We supply attachments to hire fleets and small demolition contractors. They want a rotating sorting and demolition grapple for 2.5 to 4 t excavators, to pick up, turn and sort rubble, timber, pipe and scrap.

1. Volume: 300 a year. Works cost: no more than €4,500.
2. Mount: two 35 mm excavator pins, 200 mm apart, with 170 mm clear between the mounts. The arm's nose has a 45 mm radius about the front pin. Each pin's flag is locked by an M12 screw, 55 mm from the pin's centre.
3. Supply: two double-acting circuits with ISO 7241-A quick couplers. One gives 240 bar and 20 L/min for the jaws, the other 150 bar and 6 L/min for rotation.
4. Opening: at least 950 mm between the gripping edges. The edges are at least 350 mm wide and meet when shut.
5. Grip: at least 15 kN at the edges throughout the swing, friction included. Closing takes no more than 3.5 s.
6. The jaws stay within 3° of each other.
7. It lifts 1,000 kg, and keeps its grip if the driver lets go of the lever or a supply hose bursts.
8. The arm can force a single edge against the ground or a wall with 18 kN, in the plane in which the jaws move. This must do no damage.
9. Rotation: endless both ways, at least 30 rpm, and resisting 500 N m from an off-centre load.
10. Size: no more than 950 mm high standing open, hoses apart. Mass: no more than 215 kg with the mount.
11. Life: 100,000 grips at full pressure without cracks in the structure.
12. It works outdoors in dust, mud and rain. Gripping edges can be changed on site with hand tools, and the joints can be greased without dismantling.

# The design

**What the loads ask for**

The grip is hardest to reach with the jaws open, because the levers then stand at their worst angle. With the pivots 287 mm above the edges, 15 kN needs 15 × 0.287 = 4.3 kN m on each jaw. The 18 kN on one edge sizes the turning joint. That edge lies 547 mm out and 483 mm below the joint, so the worst direction gives 18 × 0.73 = 13.1 kN m of tilting.

**One cylinder between two jaws**

A cylinder for each jaw would double the seals, ports and valves. One cylinder that spreads two levers gives both jaws the same force, and it serves the cost aim. The levers are 70 mm long. Their working arm is 37 mm when open, peaks at 70 mm and is 68 mm when shut.

The open jaws need 4.3 kN m / 37 mm = 116 kN, or about 139 kN if friction takes a sixth. At 240 bar that is an 86 mm bore. An 80 mm bore would give only 13 kN at the edges. A 100 mm bore would need 1.21 L for the 154.5 mm stroke, or 3.6 s, which is too slow. The bore is therefore 90 mm: 153 kN and 0.98 L.

The lever pins are only 201 mm apart when open. A cylinder with an eye at each end cannot fit, since stroke and piston alone take 198 mm. So the barrel hangs on trunnions about 100 mm from its base, between the left jaw's ribs, and the rod's eye sits between the right jaw's levers. The barrel is 90 × 110 mm, with a hoop stress of 24 × (55² + 45²)/(55² − 45²) = 121 MPa. A collar thickens it under the trunnions.

**Keeping the jaws in step**

The cylinder floats, so something must tie the jaws together. Meshing gear segments would stand in the rubble. A 40 mm thick link of 42CrMo4 runs from above the right pivot to below the left one, and holds the jaws within about 0.6°, play apart. If one jaw is blocked when nearly shut, the link carries 153 × 68 / 56 = 186 kN.

**Shells from plate**

Cast shells would need patterns that 300 sets a year hardly repay. Each shell is welded from cut plate instead: 12 mm side plates and a 6 mm rolled skin, both of 450 HB wear steel. The mass limit argues for the thin skin, which sits just below the side plates' edges.

A 100 × 60 × 10 mm box section carries the levers' torque to the side plates. If all 10.7 kN m went to one side, its wall would see 10.7 × 10⁶ / (2 × 90 × 50 × 10) = 119 MPa of shear. Ribs and levers are 30 mm plate, with open saddles in which the tube is welded.

The edges are separate blades, 400 × 75 × 12 mm, of the same hard steel. Five countersunk M12 bolts hold each one. Both long edges are bevelled, so a worn blade is turned round before it is replaced.

**Turning: one motor at 150 bar cannot meet both numbers**

At 150 bar, 500 N m needs 209 cm³ a turn. At 6 L/min, 30 rpm allows 200 cm³. Gears do not help: 500 N m at 30 rpm is 1.57 kW and the circuit supplies 1.5 kW. A brake or a self-locking worm would hold the load separately, but adds cost and parts that knocks can break. Resisting takes no power, though, so a smaller motor can do both, creep apart, if a valve traps its oil above 150 bar. I therefore drive directly with a 160 cm³ orbital motor, which 6 L/min turns at 37.5 rpm before leakage. A 250 cm³ one would reach only 24 rpm. On the smaller motor 500 N m makes 196 bar. A double counterbalance valve flanged to it traps that pressure, and its reliefs open at 210 bar, or 535 N m.

The hose ends at the motor have 2.5 mm orifices, which take about 4 bar each at 6 L/min. Orifices of 1.3 mm would take over 50 bar each, and so most of the 150.

A bought crossed-roller ring, 295 mm across and rated at 19.7 kN m, carries weight and tilting. The jaws' oil passes through a separate swivel with three seals. Its spindle is guided only by its housing, and its 80 mm flats drive the frame through an 80.5 mm slot. Tilt in the ring therefore does not load the seals. The motor stands inside the head, which saves height.

**Holding the load**

A double counterbalance valve sits on the cylinder itself, ahead of every hose, and traps oil on both sides of the piston. With 10 kN prying each shut blade outward, the cylinder sees 10 × 454 / 68 = 67 kN, or 105 bar. The valve's reliefs open at 280 bar.

**Pins that can be greased in place**

All nine grapple pins are 40 mm, of hardened 42CrMo4, in case-hardened bushes. Each has a nipple sunk in its head. The pivot pins are held by circlips and the others by screwed flanges.

**Making and buying**

Plates are cut and MAG welded in jigs, with the wear steel preheated. Pin bores and bearing seats are machined after welding, so that they line up. Pins, rod, spindle, piston and gland are turned, and the running surfaces of pins, rod and spindle are ground. The slewing ring, motor, valves, bushes, seals, hoses, couplers and fasteners are bought. The mount is zinc plated and the other weldments are painted.

**Order of assembly**

1. Weld, bore and paint the weldments, then press in the bushes.
2. Screw the ring under the head, set both on the frame and screw the outer ring on from below. Holes in the frame's top let a key reach the inner screws later.
3. Build the cylinder and pin it to the left jaw. Pin the link to the right jaw.
4. Pin both jaws to the frame, then join the link and the rod.
5. Lower the swivel through the head, then the motor.
6. Fit hoses, mount, blades and covers. Test for leaks, drift and rotation.

**Check against the brief**

- **Mount:** met. The 35 mm bores lie 200 mm apart, each with an M12 flag hole 55 mm away. The ears stand 170 mm apart, and the cross bar clears the arm's nose by about 5 mm.
- **Supply:** met, with ISO 7241-A couplers on all four supply hoses.
- **Opening:** met, 1,093 mm against 950. The blades are 400 mm wide, against 350, and meet.
- **Grip:** 19.7 kN open and 22.7 kN shut before friction. About 16.4 kN is expected at the worst point, to be tested.
- **Closing time:** met, 2.95 s at 20 L/min, of the 3.5 s allowed.
- **Jaws in step:** met, about 0.6° from the link and up to 0.9° from play at its pins and the pivots, under the 3° limit.
- **Lift and hold:** to be tested, with a hose disconnected.
- **18 kN on one edge:** missed, for want of margin. The ring has a factor of 1.5 on tilting alone, and less with the direct loads added. That is thin for demolition, but a larger ring does not fit under the head. Head and frame top must be widened for a stronger one, because a ring that breaks drops the grapple. The link shares the load, so the cylinder sees about 117 kN. That is below its own push, and in pull it gives 245 bar, under the reliefs' 280. The whole is to be tested.
- **Rotation:** endless, met. Speed is met by calculation: 30 rpm takes 0.16 × 30 = 4.8 L/min, which leaves 1.2 L/min for leakage. The motor resists short loads up to 535 N m but creeps under a steady torque, and faster than a larger one would, because the valve cannot stop leakage inside it. Holding an off-centre load is therefore to be tested. So is turning one, since at 150 bar the motor gives 382 N m at most. There is no release before 30 rpm is reached and 500 N m is held. If creep lets the load swing, a brake must be added.
- **Height:** met, 845 mm where 950 is allowed.
- **Mass:** missed, 233.5 kg. Heavy ribs, pins, cylinder, ring and motor account for it. Can the buyer accept this, and what a stronger ring adds?
- **Life:** to be tested. The side plates at the root plate's corner are probably the weakest place. Fatigue of the welds there has to be calculated first, for 100,000 grips.
- **Service:** met. Blades unbolt, and every pin and the ring have a nipple.
- **Dust, mud and rain:** not shown, as the pin joints lack seals.
- **Cost:** not costed, so the €4,500 limit stays open until parts and hours are priced. The single cylinder, plate shells and direct drive without a brake serve it.

Other weak spots remain. The trunnion pins overhang from 26 mm of socket, whose mouth bears an estimated 600 MPa, so their bushes must be renewed at 0.3 mm of wear. Whether pins and ribs bear that pressure for life must be worked out, and the sockets lengthened if they do not. The pin joints have no dirt seals and rely on grease to flush them. Seals must be added unless a wear test in mud shows that grease is enough. The supply hoses have no clamps. These hoses must be clamped to head and mount, since one that snags can tear and spray oil at 240 bar. The clamps' places have to be worked out with the head curled fully both ways, so that no hose is pulled tight or pinched.

The model below does not show these changes yet:

- **Ring and hose clamps:** no release without them.
- **Mass:** waits for the buyer's answer.

design.py (build123d, millimetres) builds the pieces and their assembly, and ends with product, the parts list, where each made piece names the folder of its shop programs. Its other words: bodies: what moves as one, the first standing still; joins: how the copies of a body hold; joints: a tree, each at 0 in the pose drawn; after: joints that move first; holds_by: the pair that keeps a setting, or hand, or load; flexible: thin and springy; stops: copies that meet at the end of a range; loops: pins that close a linkage; cables: drawn only; order: each copy with the way it comes from, and how far; show: about six seconds of the product at work; stands: false if it is held, hung or bolted down; mounted: what a wall, door or bench holds; slack: loose by nature, but captive; part_of: the larger machine; carries: the load of its use; yearly: how many are made in a year; spec: the ratings, loads, sizes and flows of such a product. Part 1 of 2:

FILE: design.py
"""Rotating sorting and demolition grapple for a 2.5 to 4 t excavator."""
from math import acos, asin, atan2, cos, degrees, hypot, pi, radians, sin, tan

from build123d import *


def polar(r, angle, about=(0, 0)):
    return about[0] + r * cos(radians(angle)), about[1] + r * sin(radians(angle))


def tilted(point, angle):
    return polar(hypot(*point), degrees(atan2(point[1], point[0])) + angle)


def circle_of(pcd, count, start=0):
    return [polar(pcd / 2, start + 360 * k / count) for k in range(count)]


def grid_of(*pitches_and_counts):
    return [(p.position.X, p.position.Y) for p in GridLocations(*pitches_and_counts)]


WELD_GAP, PLAY, EDGE = 0.4, 0.06, 1  # room round a piece to be welded in, a running fit, a chamfer

# Jaws. Their pieces are drawn about the pivot, x outward along the root plate
PIVOT_X, JAW_TILT = 160, 10
ROOT_R, SHELL_R, BEND_X = 36, 170, 160
THROAT_L, THROAT_R = 100, 220
SHELL_W, SIDE_T, SKIN_T, ROOT_T = 356, 12, 6, 8
SKIN_X, ROOT_X, SEAM_X = 155, 64, 142
DECK, SKIN_R, BEND_Y = ROOT_R - ROOT_T, SHELL_R - ROOT_T, ROOT_R - SHELL_R
LIP_X, LIP_Y, TOE = BEND_X + SKIN_R, -272, (285, -325)
TEETH, TOOTH_PITCH, TOOTH_SLANT = 6, 24, -71
TOOTH_AT, NOTCH = (230, -140), (17, -6)
BLADE_W, BLADE_H, BLADE_T, BLADE_Y = 400, 75, 12, -312.5
BEVEL, LAND = 30, 3
SEAT_H, SEAT_T = 60, 12
BLADE_BOLTS, BLADE_PITCH, BLADE_HOLE, BLADE_SINK = 5, 75, 13.5, 27  # countersunk M12
BLADE_HOLES = grid_of(BLADE_PITCH, 0, BLADE_BOLTS, 1)
TUBE_W, TUBE_H, TUBE_T, TUBE_R, TUBE_BEVEL = 100, 60, 10, 15, 8  # the box section across each jaw
TUBE_AT = (108, DECK - TUBE_H / 2)
TUBE_END_AT, TUBE_END_D, TUBE_END_SPIGOT, TUBE_END_BORE = (90, -7), 46, 36, 22
BOSS_D, BOSS_SPIGOT, BOSS_H = 58, 54, 16
OUTSIDE = SHELL_W / 2 + SIDE_T
TIP = tilted((LIP_X + BLADE_T - LAND, BLADE_Y - BLADE_H / 2), JAW_TILT)
PIVOT_Z = -TIP[1]
SWING = degrees(atan2(TIP[0], PIVOT_Z) + asin(PIVOT_X / hypot(*TIP)))  # until the blades meet

# Levers, ribs, lug and link
LEVER_R, LEVER_ANGLE = 70, 148  # the levers lean inward when the jaws are open, and stand nearly upright when they grip
LEVER_PIN = polar(LEVER_R, LEVER_ANGLE - JAW_TILT)
LOWER_PIN = polar(LEVER_R, SWING - LEVER_ANGLE - JAW_TILT)  # so the blades are level both open and shut
WEB_T, WEB_R, KEEL_Y, LEVER_FOOT = 30, 40, -56, 95
SADDLE, SADDLE_GAP = [(140, KEEL_Y), (172, -30), (172, 5), (ROOT_X, 5)], 1
LUG_BACK = [(50, 5), (44, -22)]
LINK_T, LINK_W, LINK_R, EYE_W, FORK_PLAY = 40, 50, 42, 50, 1
LEVER_Y = EYE_W / 2 + FORK_PLAY
LINK_Y = LEVER_Y + WEB_T + FORK_PLAY + LINK_T / 2
RIB_Y = LINK_Y + LINK_T / 2 + FORK_PLAY
BRIDGE = (30, 80, RIB_Y - LEVER_Y - WEB_T)  # a block between each lever and the next rib takes the shear off the tube's wall
BRIDGE_AT = (TUBE_AT[0] - (TUBE_W + BRIDGE[0]) / 2, ROOT_R - BRIDGE[1] / 2)

PIN_D, PIN_HEAD, PIN_HEAD_H, PIN_END, UNDERCUT = 40, 48, 6, 7, 4
CLIP_D, CLIP_T, CLIP_SLOT = 37.5, 1.75, 1.85  # groove for a DIN 471 circlip
SHIM_D, SHIM_T, JAW_SHIM_T = 50, 1, 2.5  # DIN 988; under circlips and beside the jaws, chosen at assembly to take up the scatter of welding
CLIP_PLAY = SHIM_T + 0.2
PIN_FLAT, KEEPER, KEEPER_GAP = 20.5, (25, 6, 6), 0.8  # a flat on each pivot pin lies against a welded keeper, so the pin turns only in its bush
PIN_FLANGE, FLANGE_FLAT, PIN_SCREWS = 2 * WEB_R, 30, [polar(28, 180 + a) for a in (-20, 20)]  # the other pins are screwed on; a flat passes the side plate
LEVER_TURN, LOWER_TURN = LEVER_ANGLE - JAW_TILT - 90, -JAW_TILT  # the trunnions' screws lie where a grip presses the flange down; the lower link pin's flat passes under the valve
LEVER_TAPS, LOWER_TAPS = [[Vector(pin) + tilted(p, turn) for p in PIN_SCREWS] for pin, turn in ((LEVER_PIN, LEVER_TURN), (LOWER_PIN, LOWER_TURN))]
WELL_D, WELL_H, WELL_R = 20, 12, 1.2  # room for a grease gun's coupler
NIPPLE, NIPPLE_TAP, GREASE_D, GREASE_OUT = 8, 8, 7, 4  # M8 x 1
BUSH_D, BUSH_TIGHT, BUSH_BORE, BUSH_GROOVE, TRUNNION_BUSH = 50, 0.07, PIN_D + 0.1, 4, 35
BUSH_BOSS, BOSS_BEVEL, M8_HOLE, M10_HOLE = 74, 10, 9, 11
M6_LOCK, M8_LOCK = (6.5, 10.8, 1.8), (8.7, 13.5, 2.5)  # DIN 25201 wedge lock washers under the short screws of covers and pins

# Frame; heights are from the pivots. Weld beads are left off all weldments
FRAME_X, FRAME_Y, FRAME_T = 137, 175, 15
FRAME_H, FRAME_LOW, EAR_R, HORN = 165, -50, 50, (150, -93)
TOP_W, TOP_L, TOP_T = 300, 370, 15
SEAT_DEEP, DRIVE_SLOT, DRIVE_R, KEY_HOLE = 2, (124, 80.5), 10, 18
BELLY_W, BELLY_L, BELLY_T, STRIP_W = 216, 364, 8, 60
LINK_NOTCH, FRAME_BOSS_L = (-36, 4, 132), 45
COVER_W, COVER_H, COVER_R, COVER_T, COVER_Z = 222, 102, 46, 3, 112
WINDOW, COVER_HOLES = (150, 60), grid_of(160, 66, 2, 2)
COVER_TAPS = [(x, y + COVER_Z) for x, y in COVER_HOLES]

# Each pin's length, and the middle of its bush, from under the head. The cylinder pin and the upper link pin meet inside the rear lever
PIVOT_GRIP = OUTSIDE + BOSS_H - RIB_Y
PIVOT_PIN = PIVOT_GRIP + PIN_END, OUTSIDE + BOSS_H - FRAME_Y + FRAME_BOSS_L / 2
CYLINDER_PIN, LINK_PIN = [(1.5 * (WEB_T + FORK_PLAY) + eye, WEB_T + FORK_PLAY + eye / 2) for eye in (EYE_W, LINK_T)]
TRUNNION_PIN = WEB_T + TRUNNION_BUSH, WEB_T + FORK_PLAY + TRUNNION_BUSH / 2

# Cylinder, hung on trunnions; lengths are from the base with the rod drawn in, and a groove is a diameter, from and to
BORE, BARREL_D, ROD_D, PRESSURE = 90, 110, 45, 240
SLIDE, GUIDE_GAP, LEAD_IN, WELD_BEVEL = 0.1, 0.4, 3, 6
FINE, RELIEF, RELIEF_DEEP = 1.5, 3, 1.2  # pitch and run-out of the threads
BASE_FACE, BASE_END = 84, 20
BARREL_Z, BARREL_END = 12, 254
COLLAR_D, COLLAR_L, COLLAR_FLATS, COLLAR_TAPER = 130, 110, 120, 20
PORTS = ((-50, 29), (-90, 221))  # bearing and place
ROD_Z, HUB_END, PISTON_END, HUB_D = 21, 34, 64, 50
ROD_THREAD, ROD_SEAT, ROD_SEAT_Z, EYE_Z, EYE_D = 30, 32, 50, 302, 80
GLAND_Z, THREAD_Z, GLAND_END, GLAND_THREAD = 222, 238, 258, 95
PISTON_SEAL, ROD_RING, GLAND_RING = (75, 46, 52), (28, 55, 58.3), (85.2, 227, 231)
PISTON_GUIDES, ROD_GUIDE, GUIDE_T = ((87, 37, 42.6), (87, 55.4, 61)), (48, 225, 234.7), 1.48
ROD_SEAL, WIPER, WIPER_LIP = (55, 238, 246), (53, 250, 254), 48
GLAND_HOLES, PISTON_HOLES, SPANNER_D = circle_of(76, 2), circle_of(60, 2, 90), 8  # for a pin spanner
PORT, PORT_PITCH, PORT_DEEP, PORT_FACE, OIL_D = 13.16, 1.337, 14, 22, 6  # G1/4
PORT_FLOOR, PORT_TOP, PORT_SEAT = 53.5, 71.5, 23
WASHER_T, BANJO_W, VALVE_L, VALVE_W, VALVE_END, VALVE_UP = 2, 16, 80, 30, 19, 50
CLOSED = 2 * (PIVOT_X + tilted(LEVER_PIN, JAW_TILT)[0])
STROKE = 2 * (PIVOT_X + tilted(LEVER_PIN, JAW_TILT - SWING)[0]) - CLOSED
TRUNNION_Z, TRUNNION_L = EYE_Z - CLOSED, RIB_Y - FORK_PLAY - COLLAR_FLATS / 2

# Rotator
RING_BORE, RING_D, RING_H, RING_STEP, RACE_D = 160, 295, 35, 4, 227  # the bought slewing ring, whose inner ring stands a step higher
RING_SCREWS, RING_SINK, RING_TAP = 12, 12.5, 13.8
INNER_HOLES, OUTER_HOLES = circle_of(184, RING_SCREWS, 15), circle_of(270, RING_SCREWS, 15)
KEY_HOLES = INNER_HOLES[1::3]
SPINDLE_D, SPINDLE_H, SPINDLE_FLANGE, SPINDLE_FLATS, SPINDLE_FOOT = 70, 70, 120, 80, 30
SPLINES, SPLINE_D, SHAFT_D, SPLINE_W = 6, 26, 32, 6  # ISO 14
SPLINE_SLOT = SPLINE_W + 0.1  # the hub floats on the motor's shaft
SHAFT_L, HUB_L, HOLLOW_D, SPLINE_TO = 52, 45, 33, 16.1
DRILLING_R, DRILLING_D, SPINDLE_PORTS, SPINDLE_PORT_Z, CROSS_SINK = 26, 9, (-140, -40), -18, 8
PLUG, PLUG_DEEP = 10, 10  # M10 x 1
HOUSING_D, HOUSING_H, HOUSING_BODY, HOUSING_LOW, END_PLAY = 168, 12, 136, 47, 1.5
HOUSING_HOLES = circle_of(152, 6, 30)
OIL_GROOVES, OIL_GROOVE_D = (-31, -12), 84
SEALS, SEAL_GROOVE = (-40, -21, -2), (77.5, 3.2)  # ISO 7425-2
HOUSING_PORTS, HOUSING_PORT_R, SPOT_D = ((130, 7.5, 67), (50, 5.5, 48)), 58, 30  # bearing, height and rise of the port to each groove
PILOT_D, PILOT_H, MOTOR_HOLES = 82.6, 7, circle_of(106.4, 2)  # SAE A two-bolt flange, whose pilot is 82.55 x 6.35
MOTOR_TAP, MOTOR_FLANGE, ORIFICE = 21, 14, 2.5

# Head and adapter
BASE_T, BASE_SIDE, BASE_FRONT = 20, (150, 70), (108, 185)
DRAINS = grid_of(156, 284, 2, 2)
TAB, TAB_X, TAB_DROP, TAB_HOLE = (45, 32, 6), -24, 6, 12
BOX_W, BOX_FRONT, BOX_BACK, BOX_H = 195, 160, 150, 172
WALL_T, SLOPE = 8, 15
HOSE_WINDOW, OPENING = (176, 100), (174, 270)
FLANGE_W, FLANGE_L, FLANGE_T, ADAPTER_T = 285, 400, 15, 12
BOLT_ROWS, BOLT_PITCH, END_BOLTS = 254, 91, 152
FLANGE_BOLTS = grid_of(BOLT_ROWS, BOLT_PITCH, 2, 5) + grid_of(END_BOLTS, 4 * BOLT_PITCH, 2, 2)
EAR_GAP, EAR_T, BAR, BAR_Y = 170, 20, 16, -160
EAR_FOOT, EAR_NOSE, EAR_TAIL, LOBE_R = 168, (-153, 22), 20, 40  # side view
ARM_PINS, ARM_PIN_D = ((-125, 58), (75, 58)), 35  # for the excavator's 35 mm bucket pins, 200 apart
FLAG_TAPS = [polar(55, a, pin) for a, pin in zip((-15, 195), ARM_PINS)]  # M12, for the screws that lock those pins by their flags

# Heights above the floor
TOP_Z = PIVOT_Z + FRAME_H
RING_Z = TOP_Z + TOP_T - SEAT_DEEP
BASE_Z = RING_Z + RING_H - SEAT_DEEP
HEAD_Z = BASE_Z + BASE_T

# Hoses; each coupler hangs at x, y, z from a height at which its hose can be lifted
HOSE_D, HOSE_END_L, COUPLER_NOSE = 14, 52, 17.3  # DN6; ISO 7241-A couplers
COUPLERS = [(-57, -212, 472, 740), (18, -246, 444, 740), (27, -212, 401, 740), (168, -232, 253, 560)]

UP = (Align.CENTER, Align.CENTER, Align.MIN)
DOWN = (Align.CENTER, Align.CENTER, Align.MAX)


def notch(x0, x1, y0, y1):
    """Takes a rectangle out of the open sketch."""
    with Locations(((x0 + x1) / 2, (y0 + y1) / 2)):
        Rectangle(abs(x1 - x0), abs(y1 - y0), mode=Mode.SUBTRACT)


def pierce(d, *centres):
    """Takes round holes out of the open sketch."""
    with Locations(*centres):
        Circle(d / 2, mode=Mode.SUBTRACT)


def drill(face, *steps):
    """Sinks a stepped hole, each step a diameter and a depth, into the open part."""
    with Locations(face):
        for d, depth in steps:
            Cylinder(d / 2, depth, align=DOWN, mode=Mode.SUBTRACT)


def hexagon(across, z0, z1, mode=Mode.ADD):
    extrude(Face(Wire.make_polygon([(*polar(across / 2 / cos(radians(30)), a), z0) for a in range(0, 360, 60)])), z1 - z0, (0, 0, 1), mode=mode)


def radial(r, bearing, z, rise=0):
    """The face at radius r that looks outward, and upward by rise."""
    return Plane((*polar(r, bearing), z), z_dir=(*polar(cos(radians(rise)), bearing), sin(radians(rise))))


def saddle(start, keel, *back):
    """The outline that levers, ribs and the lug share: from an eye along the keel, round the cross tube and back."""
    Polyline(start, (keel, KEEL_Y), *SADDLE, *back)


def seat_the_tube():
    """Takes the saddle out of the open sketch. The tube lies on its floor, with room at the sides for the tolerance of a rolled section."""
    with Locations((TUBE_AT[0], TUBE_AT[1] + SADDLE_GAP)):
        RectangleRounded(TUBE_W + 2 * SADDLE_GAP, TUBE_H + 2 * SADDLE_GAP, TUBE_R, mode=Mode.SUBTRACT)


# ---- Jaws


def make_side_plate():
    tips = [polar(k * TOOTH_PITCH, TOOTH_SLANT, TOOTH_AT) for k in range(TEETH + 1)]
    teeth = [p for x, y in tips[:-1] for p in ((x, y), (x + NOTCH[0], y + NOTCH[1]))]
    with BuildPart() as plate:
        with BuildSketch():
            with BuildLine():
                back = CenterArc((BEND_X, BEND_Y), SHELL_R, 0, 90)
                root = CenterArc((0, 0), ROOT_R, 90, 180 - JAW_TILT)
                Line(back @ 1, root @ 0)
                under = PolarLine(root @ 1, THROAT_L, -JAW_TILT)
                RadiusArc(under @ 1, TOOTH_AT, THROAT_R)
                Polyline(*teeth, tips[-1], TOE, (LIP_X - SEAT_T, TOE[1]), (LIP_X - SEAT_T, LIP_Y), (BEND_X + SHELL_R, LIP_Y), back @ 0)
            make_face()
            pierce(BOSS_SPIGOT + WELD_GAP, (0, 0))
            pierce(TUBE_END_SPIGOT + WELD_GAP, TUBE_END_AT)
        extrude(amount=SIDE_T)
    return plate.part


def make_skin():
    with BuildPart() as skin:
        with BuildSketch():
            with BuildLine():
                outer = CenterArc((BEND_X, BEND_Y), SKIN_R, 0, 90)
                inner = CenterArc((BEND_X, BEND_Y), SKIN_R - SKIN_T, 0, 90)
                Polyline(outer @ 1, (SKIN_X, DECK), (SKIN_X, DECK - SKIN_T), inner @ 1)
                Polyline(inner @ 0, (LIP_X - SKIN_T, LIP_Y), (LIP_X, LIP_Y), outer @ 0)
            make_face()
        extrude(amount=SHELL_W / 2, both=True)
    return skin.part


def make_root_plate():
    with BuildPart() as plate:
        with BuildSketch():
            with Locations(((ROOT_X + SEAM_X) / 2, 0)):
                Rectangle(SEAM_X - ROOT_X, SHELL_W)
        extrude(amount=ROOT_T)
    return plate.part


def make_cross_tube():
    with BuildPart() as tube:
        with BuildSketch():
            RectangleRounded(TUBE_W, TUBE_H, TUBE_R)
            RectangleRounded(TUBE_W - 2 * TUBE_T, TUBE_H - 2 * TUBE_T, TUBE_R - TUBE_T, mode=Mode.SUBTRACT)
        extrude(amount=SHELL_W / 2, both=True)
        chamfer([e for end in tube.faces().filter_by(Axis.Z) for e in end.outer_wire().edges()], TUBE_BEVEL)  # for a weld through the whole wall
    return tube.part


def make_tube_end():
    with BuildPart() as boss:
        Cylinder(TUBE_END_D / 2, BOSS_H, align=UP)
        Cylinder(TUBE_END_SPIGOT / 2, SIDE_T, align=DOWN)
        chamfer(boss.edges().group_by(Axis.Z)[0] + boss.edges().group_by(Axis.Z)[-1], EDGE)
        Hole(TUBE_END_BORE / 2)
    return boss.part


def make_pivot_boss():
    with BuildPart() as boss:
        Cylinder(BOSS_D / 2, BOSS_H, align=UP)
        Cylinder(BOSS_SPIGOT / 2, SIDE_T, align=DOWN)
        chamfer(boss.edges().group_by(Axis.Z)[0] + boss.edges().group_by(Axis.Z)[-1], EDGE)
        Hole(PIN_D / 2)
    return boss.part


def make_pivot_rib():
    with BuildPart() as rib:
        with BuildSketch():
            with BuildLine():
                eye = CenterArc((0, 0), ROOT_R, 90, 160)
                saddle(eye @ 1, 60, (ROOT_X, ROOT_R), eye @ 0)
            make_face()
            seat_the_tube()
            pierce(PIN_D, (0, 0))
        extrude(amount=WEB_T)
    return rib.part


def make_lever_rib():
    with BuildPart() as rib:
        with BuildSketch():
            with BuildLine():
                eye = CenterArc(LEVER_PIN, WEB_R, 65, 163)
                saddle(eye @ 1, 0, (ROOT_X, ROOT_R), eye @ 0)
            make_face()
            seat_the_tube()
            pierce(PIN_D, (0, 0), LEVER_PIN)
            pierce(8, *LEVER_TAPS)  # M8
        extrude(amount=WEB_T)
    return rib.part


def make_link_rib():
    with BuildPart() as rib:
        with BuildSketch():
            with BuildLine():
                upper, lower = CenterArc(LEVER_PIN, WEB_R, 65, 141), CenterArc(LOWER_PIN, WEB_R, 207, 100)
                Line(upper @ 1, lower @ 0)
                saddle(lower @ 1, 90, (ROOT_X, ROOT_R), upper @ 0)
            make_face()
            seat_the_tube()
            pierce(PIN_D, (0, 0), LEVER_PIN, LOWER_PIN)
            pierce(8, *LEVER_TAPS)  # M8
        extrude(amount=WEB_T)
    return rib.part


def make_lever():
    over = ROOT_R + WELD_GAP / 2
    with BuildPart() as lever:
        with BuildSketch():
            with BuildLine():  # it forks over the root plate
                eye = CenterArc(LEVER_PIN, WEB_R, 72, 166)
                saddle(eye @ 1, 40, (ROOT_X, over), (LEVER_FOOT, over), (LEVER_FOOT, over + 6), eye @ 0)
            make_face()
            seat_the_tube()
            pierce(6, (ROOT_X + 1, ROOT_R - 1))  # a round end to the fork's slot
            pierce(PIN_D, LEVER_PIN)
            pierce(8, *LEVER_TAPS)  # M8
        extrude(amount=WEB_T)
    return lever.part


def make_bridge():
    with BuildPart() as bridge:
        Box(*BRIDGE, align=UP)
    return bridge.part


def make_lower_lug():
    with BuildPart() as lug:
        with BuildSketch():
            with BuildLine():  # its back clears the barrel
                eye = CenterArc(LOWER_PIN, WEB_R, 100, 207)
                saddle(eye @ 1, 90, *LUG_BACK, eye @ 0)
            make_face()
            seat_the_tube()
            pierce(PIN_D, LOWER_PIN)
            pierce(8, *LOWER_TAPS)  # M8
        extrude(amount=WEB_T)
    return lug.part


def make_blade_seat():
    with BuildPart() as seat:
        with BuildSketch():
            with Locations((0, LIP_Y - BLADE_Y - SEAT_H / 2)):
                Rectangle(BLADE_W, SEAT_H)
            pierce(BLADE_HOLE, *BLADE_HOLES)
        extrude(amount=SEAT_T)
    return seat.part


def make_blade():
    h = BLADE_H / 2
    flat = h - (BLADE_T - LAND) / tan(radians(BEVEL))
    with BuildPart() as blade:
        with BuildSketch(Plane.YZ):  # both edges are bevelled, so it can be turned round
            Polygon((-flat, 0), (flat, 0), (h, BLADE_T - LAND), (h, BLADE_T), (-h, BLADE_T), (-h, BLADE_T - LAND), align=None)
        extrude(amount=BLADE_W / 2, both=True)
        with Locations((0, 0, BLADE_T)), Locations(*BLADE_HOLES):
            CounterSinkHole(BLADE_HOLE / 2, BLADE_SINK / 2, counter_sink_angle=90)
    return blade.part


# ---- Frame and linkage


def make_frame_plate():
    with BuildPart() as plate:
        with BuildSketch():
            with BuildLine():
                ear = CenterArc((PIVOT_X, 0), EAR_R, -80, 80 + degrees(acos((FRAME_X - PIVOT_X) / EAR_R)))
                Polyline((0, FRAME_LOW), (BELLY_W / 2, FRAME_LOW), HORN, ear @ 0)
                Polyline(ear @ 1, (FRAME_X, FRAME_H), (0, FRAME_H))
                mirror(about=Plane.YZ)
            make_face()
            fillet([v for v in vertices() if abs(abs(v.X) - FRAME_X) < 0.1 and v.Y < EAR_R], 8)
            pierce(BUSH_BOSS + WELD_GAP, (PIVOT_X, 0), (-PIVOT_X, 0))
            with Locations((0, COVER_Z)):
                SlotOverall(*WINDOW, mode=Mode.SUBTRACT)
            pierce(6, *COVER_TAPS)  # M6
        extrude(amount=FRAME_T)
    return plate.part


def make_top_plate():
    with BuildPart() as plate:
        with BuildSketch():
            RectangleRounded(TOP_W, TOP_L, 6)
            RectangleRounded(*DRIVE_SLOT, DRIVE_R, mode=Mode.SUBTRACT)  # the spindle's flats drive here
            pierce(M10_HOLE, *OUTER_HOLES)
            pierce(KEY_HOLE, *KEY_HOLES)  # they drain the seat, and let a key reach the inner ring's screws
            pierce(M8_HOLE, *DRAINS)
        extrude(amount=TOP_T)
        drill(Plane.XY.offset(TOP_T), (RING_D + PLAY, SEAT_DEEP))  # a seat for the outer ring
    return plate.part


def make_belly_plate():
    with BuildPart() as plate:
        with BuildSketch():
            Rectangle(BELLY_W, BELLY_L)
            notch(-BELLY_W, *LINK_NOTCH)  # for the link
            fillet(vertices(), 4)
        extrude(amount=BELLY_T)
    return plate.part

def make_wear_strip():
    with BuildPart() as strip:
        with BuildSketch():
            RectangleRounded(STRIP_W, BELLY_L, 8)
        extrude(amount=SKIN_T)
    return strip.part


def make_frame_boss():
    with BuildPart() as boss:
        Cylinder(BUSH_BOSS / 2, FRAME_BOSS_L, align=DOWN)
        chamfer(boss.edges().filter_by(GeomType.CIRCLE), EDGE)
        Hole(BUSH_D / 2)
    return boss.part


def make_cover():
    with BuildPart() as cover:
        with BuildSketch():
            RectangleRounded(COVER_W, COVER_H, COVER_R)
            pierce(6.6, *COVER_HOLES)  # screws
        extrude(amount=COVER_T)
    return cover.part

def greased_pin(head_d, flat, length, bush):
    r, head = (PIN_D - PLAY) / 2, head_d / 2
    with BuildPart() as pin:
        with BuildSketch(Plane.XZ):
            Polygon((0, -length), (r - EDGE, -length), (r, EDGE - length), (r, 0), (head, 0), (head, PIN_HEAD_H - EDGE), (head - EDGE, PIN_HEAD_H), (0, PIN_HEAD_H), align=None)
            pierce(UNDERCUT, (r, -UNDERCUT / 2))  # for the grinding wheel
        revolve(axis=Axis.Z)
        split(bisect_by=Plane.XZ.offset(flat), keep=Keep.BOTTOM)
        drill(Plane.XY.offset(PIN_HEAD_H), (WELL_D, WELL_H), (NIPPLE, WELL_H + NIPPLE_TAP), (GREASE_D, PIN_HEAD_H + bush + 3))
        fillet(pin.edges().filter_by(GeomType.CIRCLE).filter_by(lambda e: abs(e.radius - WELL_D / 2) < 0.01).sort_by(Axis.Z)[0], WELL_R)
        drill(radial(PIN_D / 2, 90, -bush), (GREASE_OUT, PIN_D / 2))
    return pin.part


def make_pivot_pin():
    with BuildPart() as pin:
        add(greased_pin(PIN_HEAD, PIN_FLAT, *PIVOT_PIN))
        with BuildSketch(Plane.XZ):
            with Locations((CLIP_D / 2, -PIVOT_GRIP - CLIP_PLAY)):
                Rectangle(PIN_D, CLIP_SLOT, align=(Align.MIN, Align.MAX))
        revolve(axis=Axis.Z, mode=Mode.SUBTRACT)
    return pin.part


def make_keeper():
    with BuildPart() as keeper:
        Box(*KEEPER, align=UP)
    return keeper.part


def flanged_pin(length, bush):
    with BuildPart() as pin:
        add(greased_pin(PIN_FLANGE, FLANGE_FLAT, length, bush))
        split(bisect_by=Plane.XZ.offset(-FLANGE_FLAT))  # a second flat, so it fits either side of a jaw
        with Locations(*PIN_SCREWS):
            Hole(M8_HOLE / 2)
    return pin.part


def make_cylinder_pin():
    return flanged_pin(*CYLINDER_PIN)


def make_link_pin():
    return flanged_pin(*LINK_PIN)


def make_trunnion_pin():
    return flanged_pin(*TRUNNION_PIN)


def in_world(side, point, y=0):
    """Where a point of the right (1) or left (-1) jaw lies."""
    u, v = tilted(point, JAW_TILT)
    return Vector(side * (PIVOT_X + u), y, PIVOT_Z + v)


LINK_FROM, LINK_TO = in_world(1, LEVER_PIN, LINK_Y), in_world(-1, LOWER_PIN, LINK_Y)
LINK_L = (LINK_TO - LINK_FROM).length


def make_link():
    with BuildPart() as link:
        with BuildSketch():
            Rectangle(LINK_L, LINK_W, align=(Align.MIN, Align.CENTER))
            with Locations((0, 0), (LINK_L, 0)):
                Circle(LINK_R)
            fillet([v for v in vertices() if abs(abs(v.Y) - LINK_W / 2) < 0.1], 30)
            pierce(BUSH_D, (0, 0), (LINK_L, 0))
        extrude(amount=LINK_T)
    return link.part


# ---- Cylinder

LOCK = radial(HUB_D / 2, 0, (BASE_END + HUB_END) / 2)
COLLAR = [(d, TRUNNION_Z + z) for d, z in (  # it thickens the wall under the trunnions' welds, and tapers into the tube
    (BARREL_D, -COLLAR_L / 2), (COLLAR_D, COLLAR_TAPER - COLLAR_L / 2), (COLLAR_D, COLLAR_L / 2 - COLLAR_TAPER), (BARREL_D, COLLAR_L / 2))]


def make_cylinder_base():
    spigot = (BORE - WELD_GAP) / 2
    with BuildPart() as base:
        with BuildSketch(Plane.XZ):  # base and barrel are bevelled down to the spigot, which backs a weld through the whole wall
            Polygon((0, 0), (BASE_FACE / 2, 0), (BARREL_D / 2, BARREL_Z - WELD_BEVEL), (BORE / 2 + EDGE, BARREL_Z), (spigot, BARREL_Z), (spigot, BASE_END), (0, BASE_END), align=None)
        revolve(axis=Axis.Z)
    return base.part


def make_barrel():
    r, outer, relief = BORE / 2, BARREL_D / 2, THREAD_Z - RELIEF
    with BuildPart() as barrel:
        with BuildSketch(Plane.XZ):  # a lead-in for the seals, then the gland's thread, M95 x 1.5
            Polygon((r, BARREL_Z), (r + EDGE, BARREL_Z), (outer, BARREL_Z + WELD_BEVEL), (outer, BARREL_END), (GLAND_THREAD / 2, BARREL_END), (GLAND_THREAD / 2, relief),
                    (r + LEAD_IN / 2, relief), (r, relief - LEAD_IN), align=None)
            notch(r, GLAND_THREAD / 2 + 0.25, relief, THREAD_Z)
            Polygon(*[(d / 2, z) for d, z in COLLAR], align=None)
        revolve(axis=Axis.Z)
        Box(COLLAR_D, COLLAR_FLATS, BARREL_END, align=UP, mode=Mode.INTERSECT)  # flats for the trunnion bosses
        for bearing, z in PORTS:
            drill(radial(outer, bearing, z), (PORT_SEAT, outer - PORT_FLOOR), (OIL_D, outer - r + 2))
    return barrel.part


def make_trunnion_boss():
    with BuildPart() as boss:
        Cylinder(BUSH_BOSS / 2, TRUNNION_L, align=DOWN)
        chamfer(boss.edges().group_by(Axis.Z)[0], BOSS_BEVEL)  # for a weld through the whole wall
        chamfer(boss.edges().group_by(Axis.Z)[-1], EDGE)
        Hole(BUSH_D / 2)
        drill(Plane((0, 0, -TRUNNION_L), z_dir=(0, 0, -1)), (BUSH_D + EDGE, TRUNNION_L - TRUNNION_BUSH))  # run-out for the boring tool
    return boss.part


def make_port_boss():
    with BuildPart() as boss:
        Cylinder(PORT_FACE / 2, PORT_TOP - PORT_FLOOR, align=DOWN)
        drill(Plane.XY, (PORT, PORT_DEEP), (OIL_D, PORT_TOP - PORT_FLOOR))
    return boss.part


def make_rod():
    r, seat, thread = ROD_D / 2, (ROD_SEAT - PLAY) / 2, ROD_THREAD / 2
    with BuildPart() as rod:
        with Locations((0, 0, EYE_Z)):  # the eye is one piece with the rod
            Cylinder(EYE_D / 2, EYE_D)
            chamfer(rod.edges().filter_by(GeomType.CIRCLE), EYE_D / 2 - r)
            Box(EYE_D, EYE_W, EYE_D, mode=Mode.INTERSECT)
        drill(radial(EYE_W / 2, 90, EYE_Z), (BUSH_D, EYE_W))
        with BuildSketch(Plane.XZ):  # M30 x 1.5 and a seat for the piston; a lead-in for the rod seal
            Polygon((0, ROD_Z), (thread - FINE, ROD_Z), (thread, ROD_Z + FINE), (thread, ROD_SEAT_Z), (seat - EDGE / 2, ROD_SEAT_Z), (seat, ROD_SEAT_Z + EDGE), (seat, PISTON_END),
                    (r - EDGE, PISTON_END), (r, PISTON_END + LEAD_IN), (r, EYE_Z - EYE_D / 2), (0, EYE_Z - EYE_D / 2), align=None)
            notch(thread - RELIEF_DEEP, r, ROD_SEAT_Z - RELIEF, ROD_SEAT_Z)
            notch(ROD_RING[0] / 2, r, *ROD_RING[1:])
        revolve(axis=Axis.Z)
    return rod.part


def make_piston():
    r, seat = (BORE - GUIDE_GAP) / 2, ROD_SEAT / 2
    with BuildPart() as piston:
        with BuildSketch(Plane.XZ):  # its hub lands on the base when the jaws are open
            Polygon((ROD_THREAD / 2, BASE_END), (HUB_D / 2, BASE_END), (HUB_D / 2, HUB_END), (r - EDGE, HUB_END), (r, HUB_END + EDGE), (r, PISTON_END - EDGE), (r - EDGE, PISTON_END),
                    (seat + EDGE / 2, PISTON_END), (seat, PISTON_END - LEAD_IN / 2), (seat, ROD_SEAT_Z - EDGE), (ROD_THREAD / 2, ROD_SEAT_Z - EDGE), align=None)
            for d, z0, z1 in (PISTON_SEAL, *PISTON_GUIDES):
                notch(d / 2, BORE, z0, z1)
        revolve(axis=Axis.Z)
        drill(LOCK, (6, HUB_D / 2))  # M6 set screw
        for p in PISTON_HOLES:
            drill(Plane((*p, HUB_END), z_dir=(0, 0, -1)), (SPANNER_D, SPANNER_D))
    return piston.part


def make_gland():
    r, thread, bore = (BORE - SLIDE) / 2, GLAND_THREAD / 2, (ROD_D + GUIDE_GAP) / 2
    with BuildPart() as gland:
        with BuildSketch(Plane.XZ):  # its nose is bevelled to let the oil in
            Polygon((bore, GLAND_Z), (r - LEAD_IN, GLAND_Z), (r, GLAND_Z + LEAD_IN), (r, THREAD_Z - EDGE), (thread - FINE, THREAD_Z - EDGE), (thread, THREAD_Z - EDGE + FINE), (thread, BARREL_END),
                    (BARREL_D / 2, BARREL_END), (BARREL_D / 2, GLAND_END - EDGE), (BARREL_D / 2 - EDGE, GLAND_END), (bore, GLAND_END), align=None)
            notch(GLAND_RING[0] / 2, BORE, *GLAND_RING[1:])
            notch(thread - RELIEF_DEEP, BORE, BARREL_END - RELIEF, BARREL_END)
            for d, z0, z1 in (ROD_GUIDE, ROD_SEAL, WIPER, (WIPER_LIP, WIPER[2], GLAND_END)):
                notch(0, d / 2, z0, z1)
        revolve(axis=Axis.Z)
        for p in GLAND_HOLES:
            drill(Pos(*p, GLAND_END), (SPANNER_D, SPANNER_D))
    return gland.part


# ---- Rotator

DRILLINGS = [polar(DRILLING_R, a) for a in SPINDLE_PORTS]
SPINDLE_FACES = [Plane((x, -SPINDLE_FLATS / 2, SPINDLE_PORT_Z), z_dir=(0, -1, 0)) for x, y in DRILLINGS]
SPINDLE_WAY = SPINDLE_FLATS / 2 + DRILLINGS[0][1]
SHOULDER_Z, JOURNAL_Z = RING_Z - TOP_Z, HEAD_Z - TOP_Z - HOUSING_LOW - END_PLAY
CROSS_HOLES = [HEAD_Z - TOP_Z + z for z in OIL_GROOVES]
HOUSING_FACES = [radial(HOUSING_PORT_R, *port) for port in HOUSING_PORTS]
HOUSING_WAYS = [(z - groove) / sin(radians(rise)) + EDGE for (bearing, z, rise), groove in zip(HOUSING_PORTS, OIL_GROOVES)]


def make_spindle():
    """Only the housing guides it: its flats float in the top plate, so it takes torque but none of the slewing ring's run-out or tilt."""
    with BuildPart() as spindle:
        Cylinder((SPINDLE_D - PLAY) / 2, SPINDLE_H, align=UP)
        top = spindle.faces().sort_by(Axis.Z)[-1]
        chamfer(top.edges(), EDGE, LEAD_IN, reference=top)
        with Locations((0, 0, SHOULDER_Z)):
            Cylinder(SPINDLE_FLANGE / 2, JOURNAL_Z - SHOULDER_Z, align=UP)
        with BuildSketch(Plane.XY.offset(SHOULDER_Z)):
            Circle(SPINDLE_FLANGE / 2)
            Rectangle(SPINDLE_FLANGE, SPINDLE_FLATS, mode=Mode.INTERSECT)
        extrude(amount=-SHOULDER_Z - SPINDLE_FOOT)
        drill(Plane((0, 0, -SPINDLE_FOOT), z_dir=(0, 0, -1)), (HOLLOW_D, SPINDLE_FOOT + SPINDLE_H - HUB_L))
        with BuildSketch(Plane.XY.offset(SPINDLE_H)):
            Circle(SPLINE_D / 2)
            with PolarLocations(SPLINE_TO / 2, SPLINES):
                Rectangle(SPLINE_TO, SPLINE_SLOT)
        extrude(amount=-HUB_L, mode=Mode.SUBTRACT)
        for a, at, face, z in zip(SPINDLE_PORTS, DRILLINGS, SPINDLE_FACES, CROSS_HOLES):  # from each port up a plugged drilling and out to its groove
            drill(face, (PORT, PORT_DEEP), (OIL_D, SPINDLE_WAY))
            drill(Plane((*at, -SPINDLE_FOOT), z_dir=(0, 0, -1)), (PLUG, PLUG_DEEP), (DRILLING_D, SPINDLE_FOOT + z + OIL_D / 2))
            with Locations(radial(SPINDLE_D / 2, a, z)):  # countersunk, so the seals pass unharmed
                CounterSinkHole(OIL_D / 2, CROSS_SINK / 2, SPINDLE_D / 2 - DRILLING_R, 90)
    return spindle.part


def make_swivel_housing():
    r, body = SPINDLE_D / 2, (HOUSING_BODY - PLAY) / 2
    with BuildPart() as housing:
        with BuildSketch(Plane.XZ):
            Polygon((r + EDGE, -HOUSING_LOW), (body - EDGE, -HOUSING_LOW), (body, EDGE - HOUSING_LOW), (body, 0), (HOUSING_D / 2, 0), (HOUSING_D / 2, HOUSING_H), (r, HOUSING_H), (r, LEAD_IN - HOUSING_LOW), align=None)
            for z in OIL_GROOVES:
                notch(0, OIL_GROOVE_D / 2, z - OIL_D / 2, z + OIL_D / 2)
            for z in SEALS:
                notch(0, SEAL_GROOVE[0] / 2, z - SEAL_GROOVE[1] / 2, z + SEAL_GROOVE[1] / 2)
        revolve(axis=Axis.Z)
        drill(Plane.XY.offset(HOUSING_H), (PILOT_D, PILOT_H))
        with Locations(*HOUSING_HOLES):
            Hole(M8_HOLE / 2)
        for p in MOTOR_HOLES:
            drill(Pos(*p, HOUSING_H), (12, MOTOR_TAP))  # M12
        for face, way in zip(HOUSING_FACES, HOUSING_WAYS):  # each spot face has room for a socket spanner
            drill(face.offset(SPOT_D), (SPOT_D, SPOT_D))
            drill(face, (PORT, PORT_DEEP), (OIL_D, way))
    return housing.part


# ---- Head and adapter


def wall_height(y):
    return BOX_H - y * tan(radians(SLOPE))


def make_head_base():
    half = [(BASE_FRONT[0], -BASE_FRONT[1]), (BASE_SIDE[0], -BASE_SIDE[1]), BASE_SIDE, BASE_FRONT]
    with BuildPart() as base:
        with BuildSketch():
            Polygon(*half, *[(-x, -y) for x, y in half], align=None)
            fillet([v for v in vertices() if abs(v.Y) < BASE_FRONT[1] - 1], 200)
            fillet([v for v in vertices() if abs(v.Y) > BASE_FRONT[1] - 1], 15)
            pierce(HOUSING_BODY, (0, 0))
            pierce(M8_HOLE, *DRAINS)
            pierce(8, *HOUSING_HOLES)  # M8
        extrude(amount=BASE_T)
        Cylinder((RACE_D + PLAY) / 2, SEAT_DEEP, align=UP, mode=Mode.SUBTRACT)  # a seat for the inner ring
        with Locations((0, 0, SEAT_DEEP)), Locations(*INNER_HOLES):
            Cylinder(5, RING_TAP, align=UP, mode=Mode.SUBTRACT)  # M10
    return base.part


def make_tab():
    with BuildPart() as tab:
        with BuildSketch():
            RectangleRounded(*TAB[:2], 3)
            pierce(TAB_HOLE, (0, -2))
        extrude(amount=TAB[2])
    return tab.part


def make_head_front():
    with BuildPart() as wall:
        with BuildSketch():
            Rectangle(BOX_W, wall_height(WALL_T - BOX_FRONT), align=(Align.CENTER, Align.MIN))
        extrude(amount=WALL_T)
    return wall.part


def make_head_side():
    front, back = WALL_T - BOX_FRONT, BOX_BACK - WALL_T
    with BuildPart() as wall:
        with BuildSketch():
            Polygon((front, 0), (back, 0), (back, wall_height(back)), (front, wall_height(front)), align=None)
        extrude(amount=WALL_T)
    return wall.part


def make_head_back():
    with BuildPart() as wall:
        with BuildSketch():
            Rectangle(BOX_W, wall_height(BOX_BACK), align=(Align.CENTER, Align.MIN))
            RectangleRounded(HOSE_WINDOW[0], 2 * HOSE_WINDOW[1], 25, mode=Mode.SUBTRACT)
        extrude(amount=WALL_T)
    return wall.part


def make_head_flange():
    with BuildPart() as flange:
        with BuildSketch():
            RectangleRounded(FLANGE_W, FLANGE_L, 8)
            RectangleRounded(*OPENING, 20, mode=Mode.SUBTRACT)  # the motor goes in here
            pierce(M10_HOLE, *FLANGE_BOLTS)
        extrude(amount=FLANGE_T)
    return flange.part


def make_adapter_plate():
    with BuildPart() as plate:
        with BuildSketch():
            RectangleRounded(FLANGE_W, FLANGE_L, 8)
            pierce(M10_HOLE, *FLANGE_BOLTS)
        extrude(amount=ADAPTER_T)
    return plate.part


def make_adapter_ear():
    with BuildPart() as ear:
        with BuildSketch():
            with BuildLine():
                front = CenterArc(ARM_PINS[0], LOBE_R, 60, 155)
                rear = CenterArc(ARM_PINS[1], LOBE_R, 45, 75)
                RadiusArc(rear @ 1, front @ 0, ARM_PINS[1][0] - ARM_PINS[0][0] - LOBE_R)
                Polyline(front @ 1, EAR_NOSE, (-EAR_FOOT, 5), (-EAR_FOOT, 0), (EAR_FOOT, 0), (EAR_FOOT, EAR_TAIL), rear @ 0)
            make_face()
            pierce(ARM_PIN_D, *ARM_PINS)
            pierce(12, *FLAG_TAPS)
        extrude(amount=EAR_T)
    return ear.part


def make_adapter_bar():
    with BuildPart() as bar:
        Box(EAR_GAP, BAR, BAR, align=UP)
    return bar.part


# ---- Bought parts


def make_cap_screw(d, length):
    head, key = {8: (13, 6), 10: (16, 8), 12: (18, 10)}[d]
    with BuildPart() as screw:
        Cylinder(head / 2, d, align=UP)
        chamfer(screw.edges().group_by(Axis.Z)[-1], d / 12)
        Cylinder(d / 2, length, align=DOWN)
        hexagon(key, 0.45 * d, d, Mode.SUBTRACT)
    return screw.part


def make_blade_bolt():
    with BuildPart() as bolt:
        Cone(6, 13.44, 7.44, align=DOWN)
        Cylinder(6, 40, align=DOWN)
        hexagon(8, -5, 0, Mode.SUBTRACT)
    return bolt.part


def make_cover_screw():
    with BuildPart() as screw:
        Cylinder(5.25, 3.3, align=UP)
        fillet(screw.edges().group_by(Axis.Z)[-1], 2.8)
        Cylinder(3, 12, align=DOWN)
        hexagon(4, 1.3, 3.3, Mode.SUBTRACT)
    return screw.part


def make_set_screw():
    with BuildPart() as screw:
        Cylinder(3, 10, align=DOWN)
        chamfer(screw.edges().group_by(Axis.Z)[0], 0.6)
        hexagon(3, -3.5, 0, Mode.SUBTRACT)
    return screw.part


def make_lock_nut(d):
    across, high, over = {10: (16, 8.4, 11.4), 12: (18, 10.8, 14.4)}[d]
    with BuildPart() as nut:
        hexagon(across, 0, high)
        Cylinder(0.47 * across, over, align=UP)
        Hole(d / 2)
    return nut.part


def make_lock_washer(bore, d, t):
    with BuildPart() as washer:  # the pair as one ring, without cams and teeth
        Cylinder(d / 2, t, align=UP)
        Hole(bore / 2)
    return washer.part


def make_circlip():
    r, wide, lug = CLIP_D / 2, 4.4, 6
    with BuildPart() as clip:
        with BuildSketch():
            with Locations((0, 0.2 * wide)):
                Circle(r + 0.8 * wide)
            with Locations((0, -0.6 * r)):
                Rectangle(14, r, align=(Align.CENTER, Align.MAX))
            Circle(r + lug, mode=Mode.INTERSECT)
            Circle(r, mode=Mode.SUBTRACT)
            notch(-2.2, 2.2, -2 * r, 0)
            pierce(2, (4.6, -r - 2.2), (-4.6, -r - 2.2))
        extrude(amount=CLIP_T)
    return clip.part


def make_shim(t):
    with BuildPart() as shim:
        Cylinder(SHIM_D / 2, t, align=UP)
        Hole(PIN_D / 2)
    return shim.part


def make_bush(length):
    with BuildPart() as bush:
        Cylinder((BUSH_D + BUSH_TIGHT) / 2, length, align=DOWN)
        Hole(BUSH_BORE / 2)
        chamfer(bush.edges().filter_by(GeomType.CIRCLE), EDGE / 2)
        with Locations((0, 0, -length / 2)):  # grease groove
            Cylinder(PIN_D / 2 + 1, BUSH_GROOVE, mode=Mode.SUBTRACT)
    return bush.part


def make_grease_nipple():
    with BuildPart() as nipple:
        with BuildSketch(Plane.XZ):
            Polygon((0, -5.5), (NIPPLE / 2, -5.5), (NIPPLE / 2, 3), (2.45, 4.4), (2.45, 5.8), (3.25, 6.8), (3.25, 7.9), (1.6, 10.5), (0, 10.5), align=None)
        revolve(axis=Axis.Z)
        hexagon(9, 0, 3)
    return nipple.part


def make_o_ring(bore, cord):
    with BuildPart() as ring:
        Torus((bore + cord) / 2, cord / 2)
    return ring.part

def turned(*section):
    with BuildPart() as ring:
        with BuildSketch(Plane.XZ):
            Polygon(*section, align=None)
        revolve(axis=Axis.Z)
    return ring.part


def make_rod_seal():
    r, out = ROD_D / 2, ROD_SEAL[0] / 2  # its lips as they are before fitting
    return turned((r + 0.3, 0), (out - 0.3, 0), (out + 0.5, 5.7), (out - 0.2, 7), (out - 1.2, 7), (r + 2.5, 3.9), (r + 1.2, 7), (r + 0.2, 7), (r - 0.5, 5.7))


def make_wiper():
    r, out = ROD_D / 2, WIPER[0] / 2
    return turned((r + 0.3, 0), (out, 0), (out, 3.9), (r + 1.4, 3.9), (r + 0.6, 7), (r - 0.4, 7))


def make_piston_seal():
    r, out = PISTON_SEAL[0] / 2, BORE / 2 + 1.1  # as it is before the barrel squeezes it
    return turned((r, 0.8), (out - 2, 0.8), (out, 2), (out, 4), (out - 2, 5.2), (r, 5.2))

def make_guide_ring(bore, groove):
    with BuildPart() as ring:
        with BuildSketch():  # split, to spring into its groove
            Circle(bore / 2 + GUIDE_T)
            pierce(bore, (0, 0))
            notch(0, bore, -1, 1)
        extrude(amount=groove[2] - groove[1] - 0.2)
    return ring.part


def make_swivel_seal():
    r, out = SPINDLE_D / 2 - 0.6, SEAL_GROOVE[0] / 2  # as it is before the spindle squeezes it
    return turned((r, -0.7), (r + 1, -1.4), (r + 2, -1.4), (out, -0.6), (out, 0.6), (r + 2, 1.4), (r + 1, 1.4), (r, 0.7))


def make_bonded_seal():
    return turned((6.87, 0), (10.28, 0), (10.28, WASHER_T), (6.87, WASHER_T))  # washer and lip as one


def make_plug():
    with BuildPart() as plug:  # without its captive seal
        Cylinder(7, 4, align=UP)
        Cylinder(PLUG / 2, 8, align=DOWN)
        hexagon(5, -1, 4, Mode.SUBTRACT)
    return plug.part


PORT_FACES, BANJOS = [radial(PORT_TOP, *port) for port in PORTS], (BANJO_W, VALVE_W)
BANJO_EYES = [face.offset(WASHER_T + w / 2) for face, w in zip(PORT_FACES, BANJOS)]
VALVE_Y, VALVE_Z = BANJO_EYES[1].origin.Y, PORTS[1][1] + VALVE_END - VALVE_L / 2
VALVE_FACES = [Plane((-VALVE_UP, VALVE_Y, VALVE_Z + way * VALVE_L / 2), z_dir=(0, 0, way)) for way in (-1, 1)]


def make_check_valve():
    eye, z = BANJO_EYES[0].origin, VALVE_Z - VALVE_L / 2 + VALVE_END
    route = Wire(FilletPolyline((0, VALVE_Y, z), (28, VALVE_Y, z), (eye.X, eye.Y, z - 35), eye, radius=20).edges())
    with BuildPart() as valve:
        with Locations((-VALVE_UP / 2, VALVE_Y, VALVE_Z)):  # the block sits on one port; its pipe, bent under the trunnion, ends in a banjo eye on the other
            Box(VALVE_UP + VALVE_W, VALVE_W, VALVE_L)
        with Locations(BANJO_EYES[0]):
            Cylinder(12, BANJO_W)
        for d, mode in ((10, Mode.ADD), (OIL_D, Mode.SUBTRACT)):
            with BuildSketch(Plane(route @ 0, z_dir=route % 0)):
                Circle(d / 2)
            sweep(path=route, mode=mode)
        for face, banjo, w in zip(VALVE_FACES, BANJO_EYES, BANJOS):  # without its poppets, reliefs and pilot piston
            drill(face, (PORT, PORT_DEEP), (OIL_D, VALVE_END + 3))
            drill(Plane(face.offset(-VALVE_END).origin, z_dir=(-1, 0, 0)), (OIL_D, VALVE_UP))
            with Locations(banjo):
                Cylinder(PORT / 2 + 0.1, w, mode=Mode.SUBTRACT)
                Cylinder(9, 8, mode=Mode.SUBTRACT)
    return valve.part


def make_banjo_bolt(w):
    grip = w + 2 * WASHER_T
    with BuildPart() as bolt:
        hexagon(19, 2, 9)
        Cylinder(10.5, 2, align=UP)
        Cylinder(PORT / 2, grip + 12, align=DOWN)
        drill(Pos(0, 0, 4 - grip / 2), (7, grip + 12))
        with Locations(Location((0, 0, -grip / 2), (90, 0, 0))):
            Hole(2.5)
    return bolt.part


RING_NIPPLE = radial(RING_D / 2, 90, RING_H / 2)


def make_outer_ring():
    r, mid, top = RACE_D / 2 + 0.5, RING_H / 2, RING_H - RING_STEP
    with BuildPart() as ring:  # without the lip seals on both faces
        add(turned((r, 0), (RING_D / 2 - 0.5, 0), (RING_D / 2, 0.5), (RING_D / 2, top), (r, top), (r, mid + 9.6), (r + 9.6, mid), (r, mid - 9.6)))
        with Locations(*OUTER_HOLES):
            Hole(5)  # M10
        drill(RING_NIPPLE, (NIPPLE, NIPPLE_TAP), (GREASE_OUT, RING_D / 2 - r))
    return ring.part


def make_inner_ring():
    r, mid = RACE_D / 2, RING_H / 2
    with BuildPart() as ring:  # the row of crossed rollers is one ridge
        add(turned((RING_BORE / 2, RING_STEP), (r, RING_STEP), (r, mid - 10), (r + 10, mid), (r, mid + 10), (r, RING_H), (RING_BORE / 2, RING_H)))
        for p in INNER_HOLES:
            drill(Plane((*p, RING_STEP), z_dir=(0, 0, -1)), (17.5, RING_SINK), (M10_HOLE, RING_H))
    return ring.part


MOTOR_FACES = [Plane((x, 72, 45), z_dir=(0, 1, 0)) for x in (-18, 18)]


def make_motor():
    with BuildPart() as motor:
        with BuildSketch():
            Circle(45.5)
            Rectangle(86, 91, mode=Mode.INTERSECT)
        extrude(amount=143)
        with BuildSketch():
            Polygon((66, -9), (66, 9), (24, 38), (-24, 38), (-66, 9), (-66, -9), (-24, -38), (24, -38), align=None)
            pierce(13.5, *MOTOR_HOLES)
        extrude(amount=MOTOR_FLANGE)
        Cylinder(82.55 / 2, 6.35, align=DOWN)
        with Locations((0, 36, 53)):  # block with the double counterbalance valve
            Box(60, 72, 60)
        for face in MOTOR_FACES:
            drill(face, (PORT, PORT_DEEP))
        drill(Pos(0, 0, 30), (40.2, 20.2), (SHAFT_D + 0.1, 37))
    return motor.part


def make_motor_shaft():
    with BuildPart() as shaft:
        with BuildSketch():
            Circle((SPLINE_D - PLAY) / 2)
            with PolarLocations(SPLINE_D / 2, SPLINES):
                Rectangle(SHAFT_D / 2, SPLINE_W - PLAY)
            Circle(SHAFT_D / 2, mode=Mode.INTERSECT)
        extrude(amount=-SHAFT_L)
        add(turned((0, 0), (SHAFT_D / 2, 0), (SHAFT_D / 2, 9.9), (20, 9.9), (20, 29.9), (0, 29.9)))
    return shaft.part


def make_hose_end(throat=OIL_D):
    with BuildPart() as end:
        add(turned((0, -12), (PORT / 2, -12), (PORT / 2, 0), (9.5, 0), (9.5, 2), (7, 2), (7, 24), (9, 24), (9, HOSE_END_L), (0, HOSE_END_L)))
        hexagon(19, 2, 9)
        hexagon(17, 11, 21)
        drill(Pos(0, 0, HOSE_END_L), (OIL_D, HOSE_END_L + 10), (throat, HOSE_END_L + 12))
    return end.part


def coupler(*nose):
    with BuildPart() as body:  # crimped ferrule, nut, neck for the strap, and the coupler itself
        add(turned((0, 0), (0, -72), *nose, (8, -72), (8, -48), (6.5, -48), (6.5, -30), (9, -30), (9, 0)))
        hexagon(19, -48, -35)
        hexagon(22, -72, -62)
    return body.part


def make_coupler_socket():
    r = COUPLER_NOSE / 2
    return coupler((0, -84), (r, -84), (r, -105), (14, -105), (15, -104), (15, -92), (14, -91), (14, -86), (15, -85), (15, -73), (14, -72))


def make_coupler_plug():
    r = COUPLER_NOSE / 2
    return coupler((0, -100), (r - 1, -100), (r, -99), (r, -86), (r - 1, -85), (r - 1, -82), (r, -81), (r, -72))


def strapped(*section):
    with BuildPart() as cap:
        add(turned(*section))
        add(turned((8.2, -56), (11, -56), (11, -53), (8.2, -53)))
        with BuildSketch(Plane.XZ):  # the strap, from the neck ring to the rim
            with Locations((10, -80.5)):
                Ellipse(38, 27.5)
                Ellipse(35, 24.5, mode=Mode.SUBTRACT)
            notch(-40, 10, -120, 0)
        extrude(amount=3, both=True)
    return cap.part


def make_dust_cap():
    return strapped((0, -108), (17, -108), (17, -105), (13, -104), (12, -76), (COUPLER_NOSE / 2, -76), (COUPLER_NOSE / 2, -100), (0, -100))


def make_dust_plug():
    return strapped((0, -108), (16, -108), (16, -105), (COUPLER_NOSE / 2, -105), (COUPLER_NOSE / 2, -90), (0, -90))


# ---- Places

RIGHT = Pos(PIVOT_X, 0, PIVOT_Z) * Rot(90, 0, 0) * Rot(0, 0, JAW_TILT)
LEFT = Rot(0, 0, 180) * RIGHT
LIPS = [jaw * Plane((LIP_X, BLADE_Y, 0), x_dir=(0, 0, -1), z_dir=(1, 0, 0)).location for jaw in (RIGHT, LEFT)]
FACES = [Rot(0, 0, a) * Pos(0, -FRAME_Y, PIVOT_Z) * Rot(90, 0, 0) for a in (0, 180)]
BARREL_PIN, ROD_PIN = in_world(-1, LEVER_PIN), in_world(1, LEVER_PIN)
CYLINDER = Pos(BARREL_PIN) * Rot(0, 90, 0) * Pos(0, 0, -TRUNNION_Z)
TRUNNIONS = [CYLINDER * radial(COLLAR_FLATS / 2 + TRUNNION_L, a, TRUNNION_Z).location for a in (90, -90)]
OIL_PORTS = [CYLINDER * face.location for face in PORT_FACES]
LINK = Plane(LINK_FROM, x_dir=LINK_TO - LINK_FROM, z_dir=(0, 1, 0)).location * Pos(0, 0, -LINK_T / 2)
PINS = [jaw * Pos(*pin, z) * Rot(0, 0, turn) * Rot(flip, 0, 0) for jaw, pin, turn, z, flip in (  # two trunnion pins, the cylinder pin, two link pins
    (LEFT, LEVER_PIN, LEVER_TURN, RIB_Y + WEB_T, 0), (LEFT, LEVER_PIN, LEVER_TURN, -RIB_Y - WEB_T, 180), (RIGHT, LEVER_PIN, LEVER_TURN, LEVER_Y + WEB_T, 0),
    (RIGHT, LEVER_PIN, LEVER_TURN, -RIB_Y - WEB_T, 180), (LEFT, LOWER_PIN, LOWER_TURN, LEVER_Y, 180))]
TOP, RING, HEAD, MOTOR = Pos(0, 0, TOP_Z), Pos(0, 0, RING_Z), Pos(0, 0, HEAD_Z), Pos(0, 0, HEAD_Z + HOUSING_H)
FLANGE = HEAD * Pos(0, 0, BOX_H) * Rot(-SLOPE, 0, 0)
ADAPTER = FLANGE * Pos(0, 0, FLANGE_T + ADAPTER_T)
HOSE_ENDS = [place * face.location for place, faces in ((CYLINDER, VALVE_FACES), (TOP, SPINDLE_FACES), (HEAD, HOUSING_FACES), (MOTOR, MOTOR_FACES)) for face in faces]
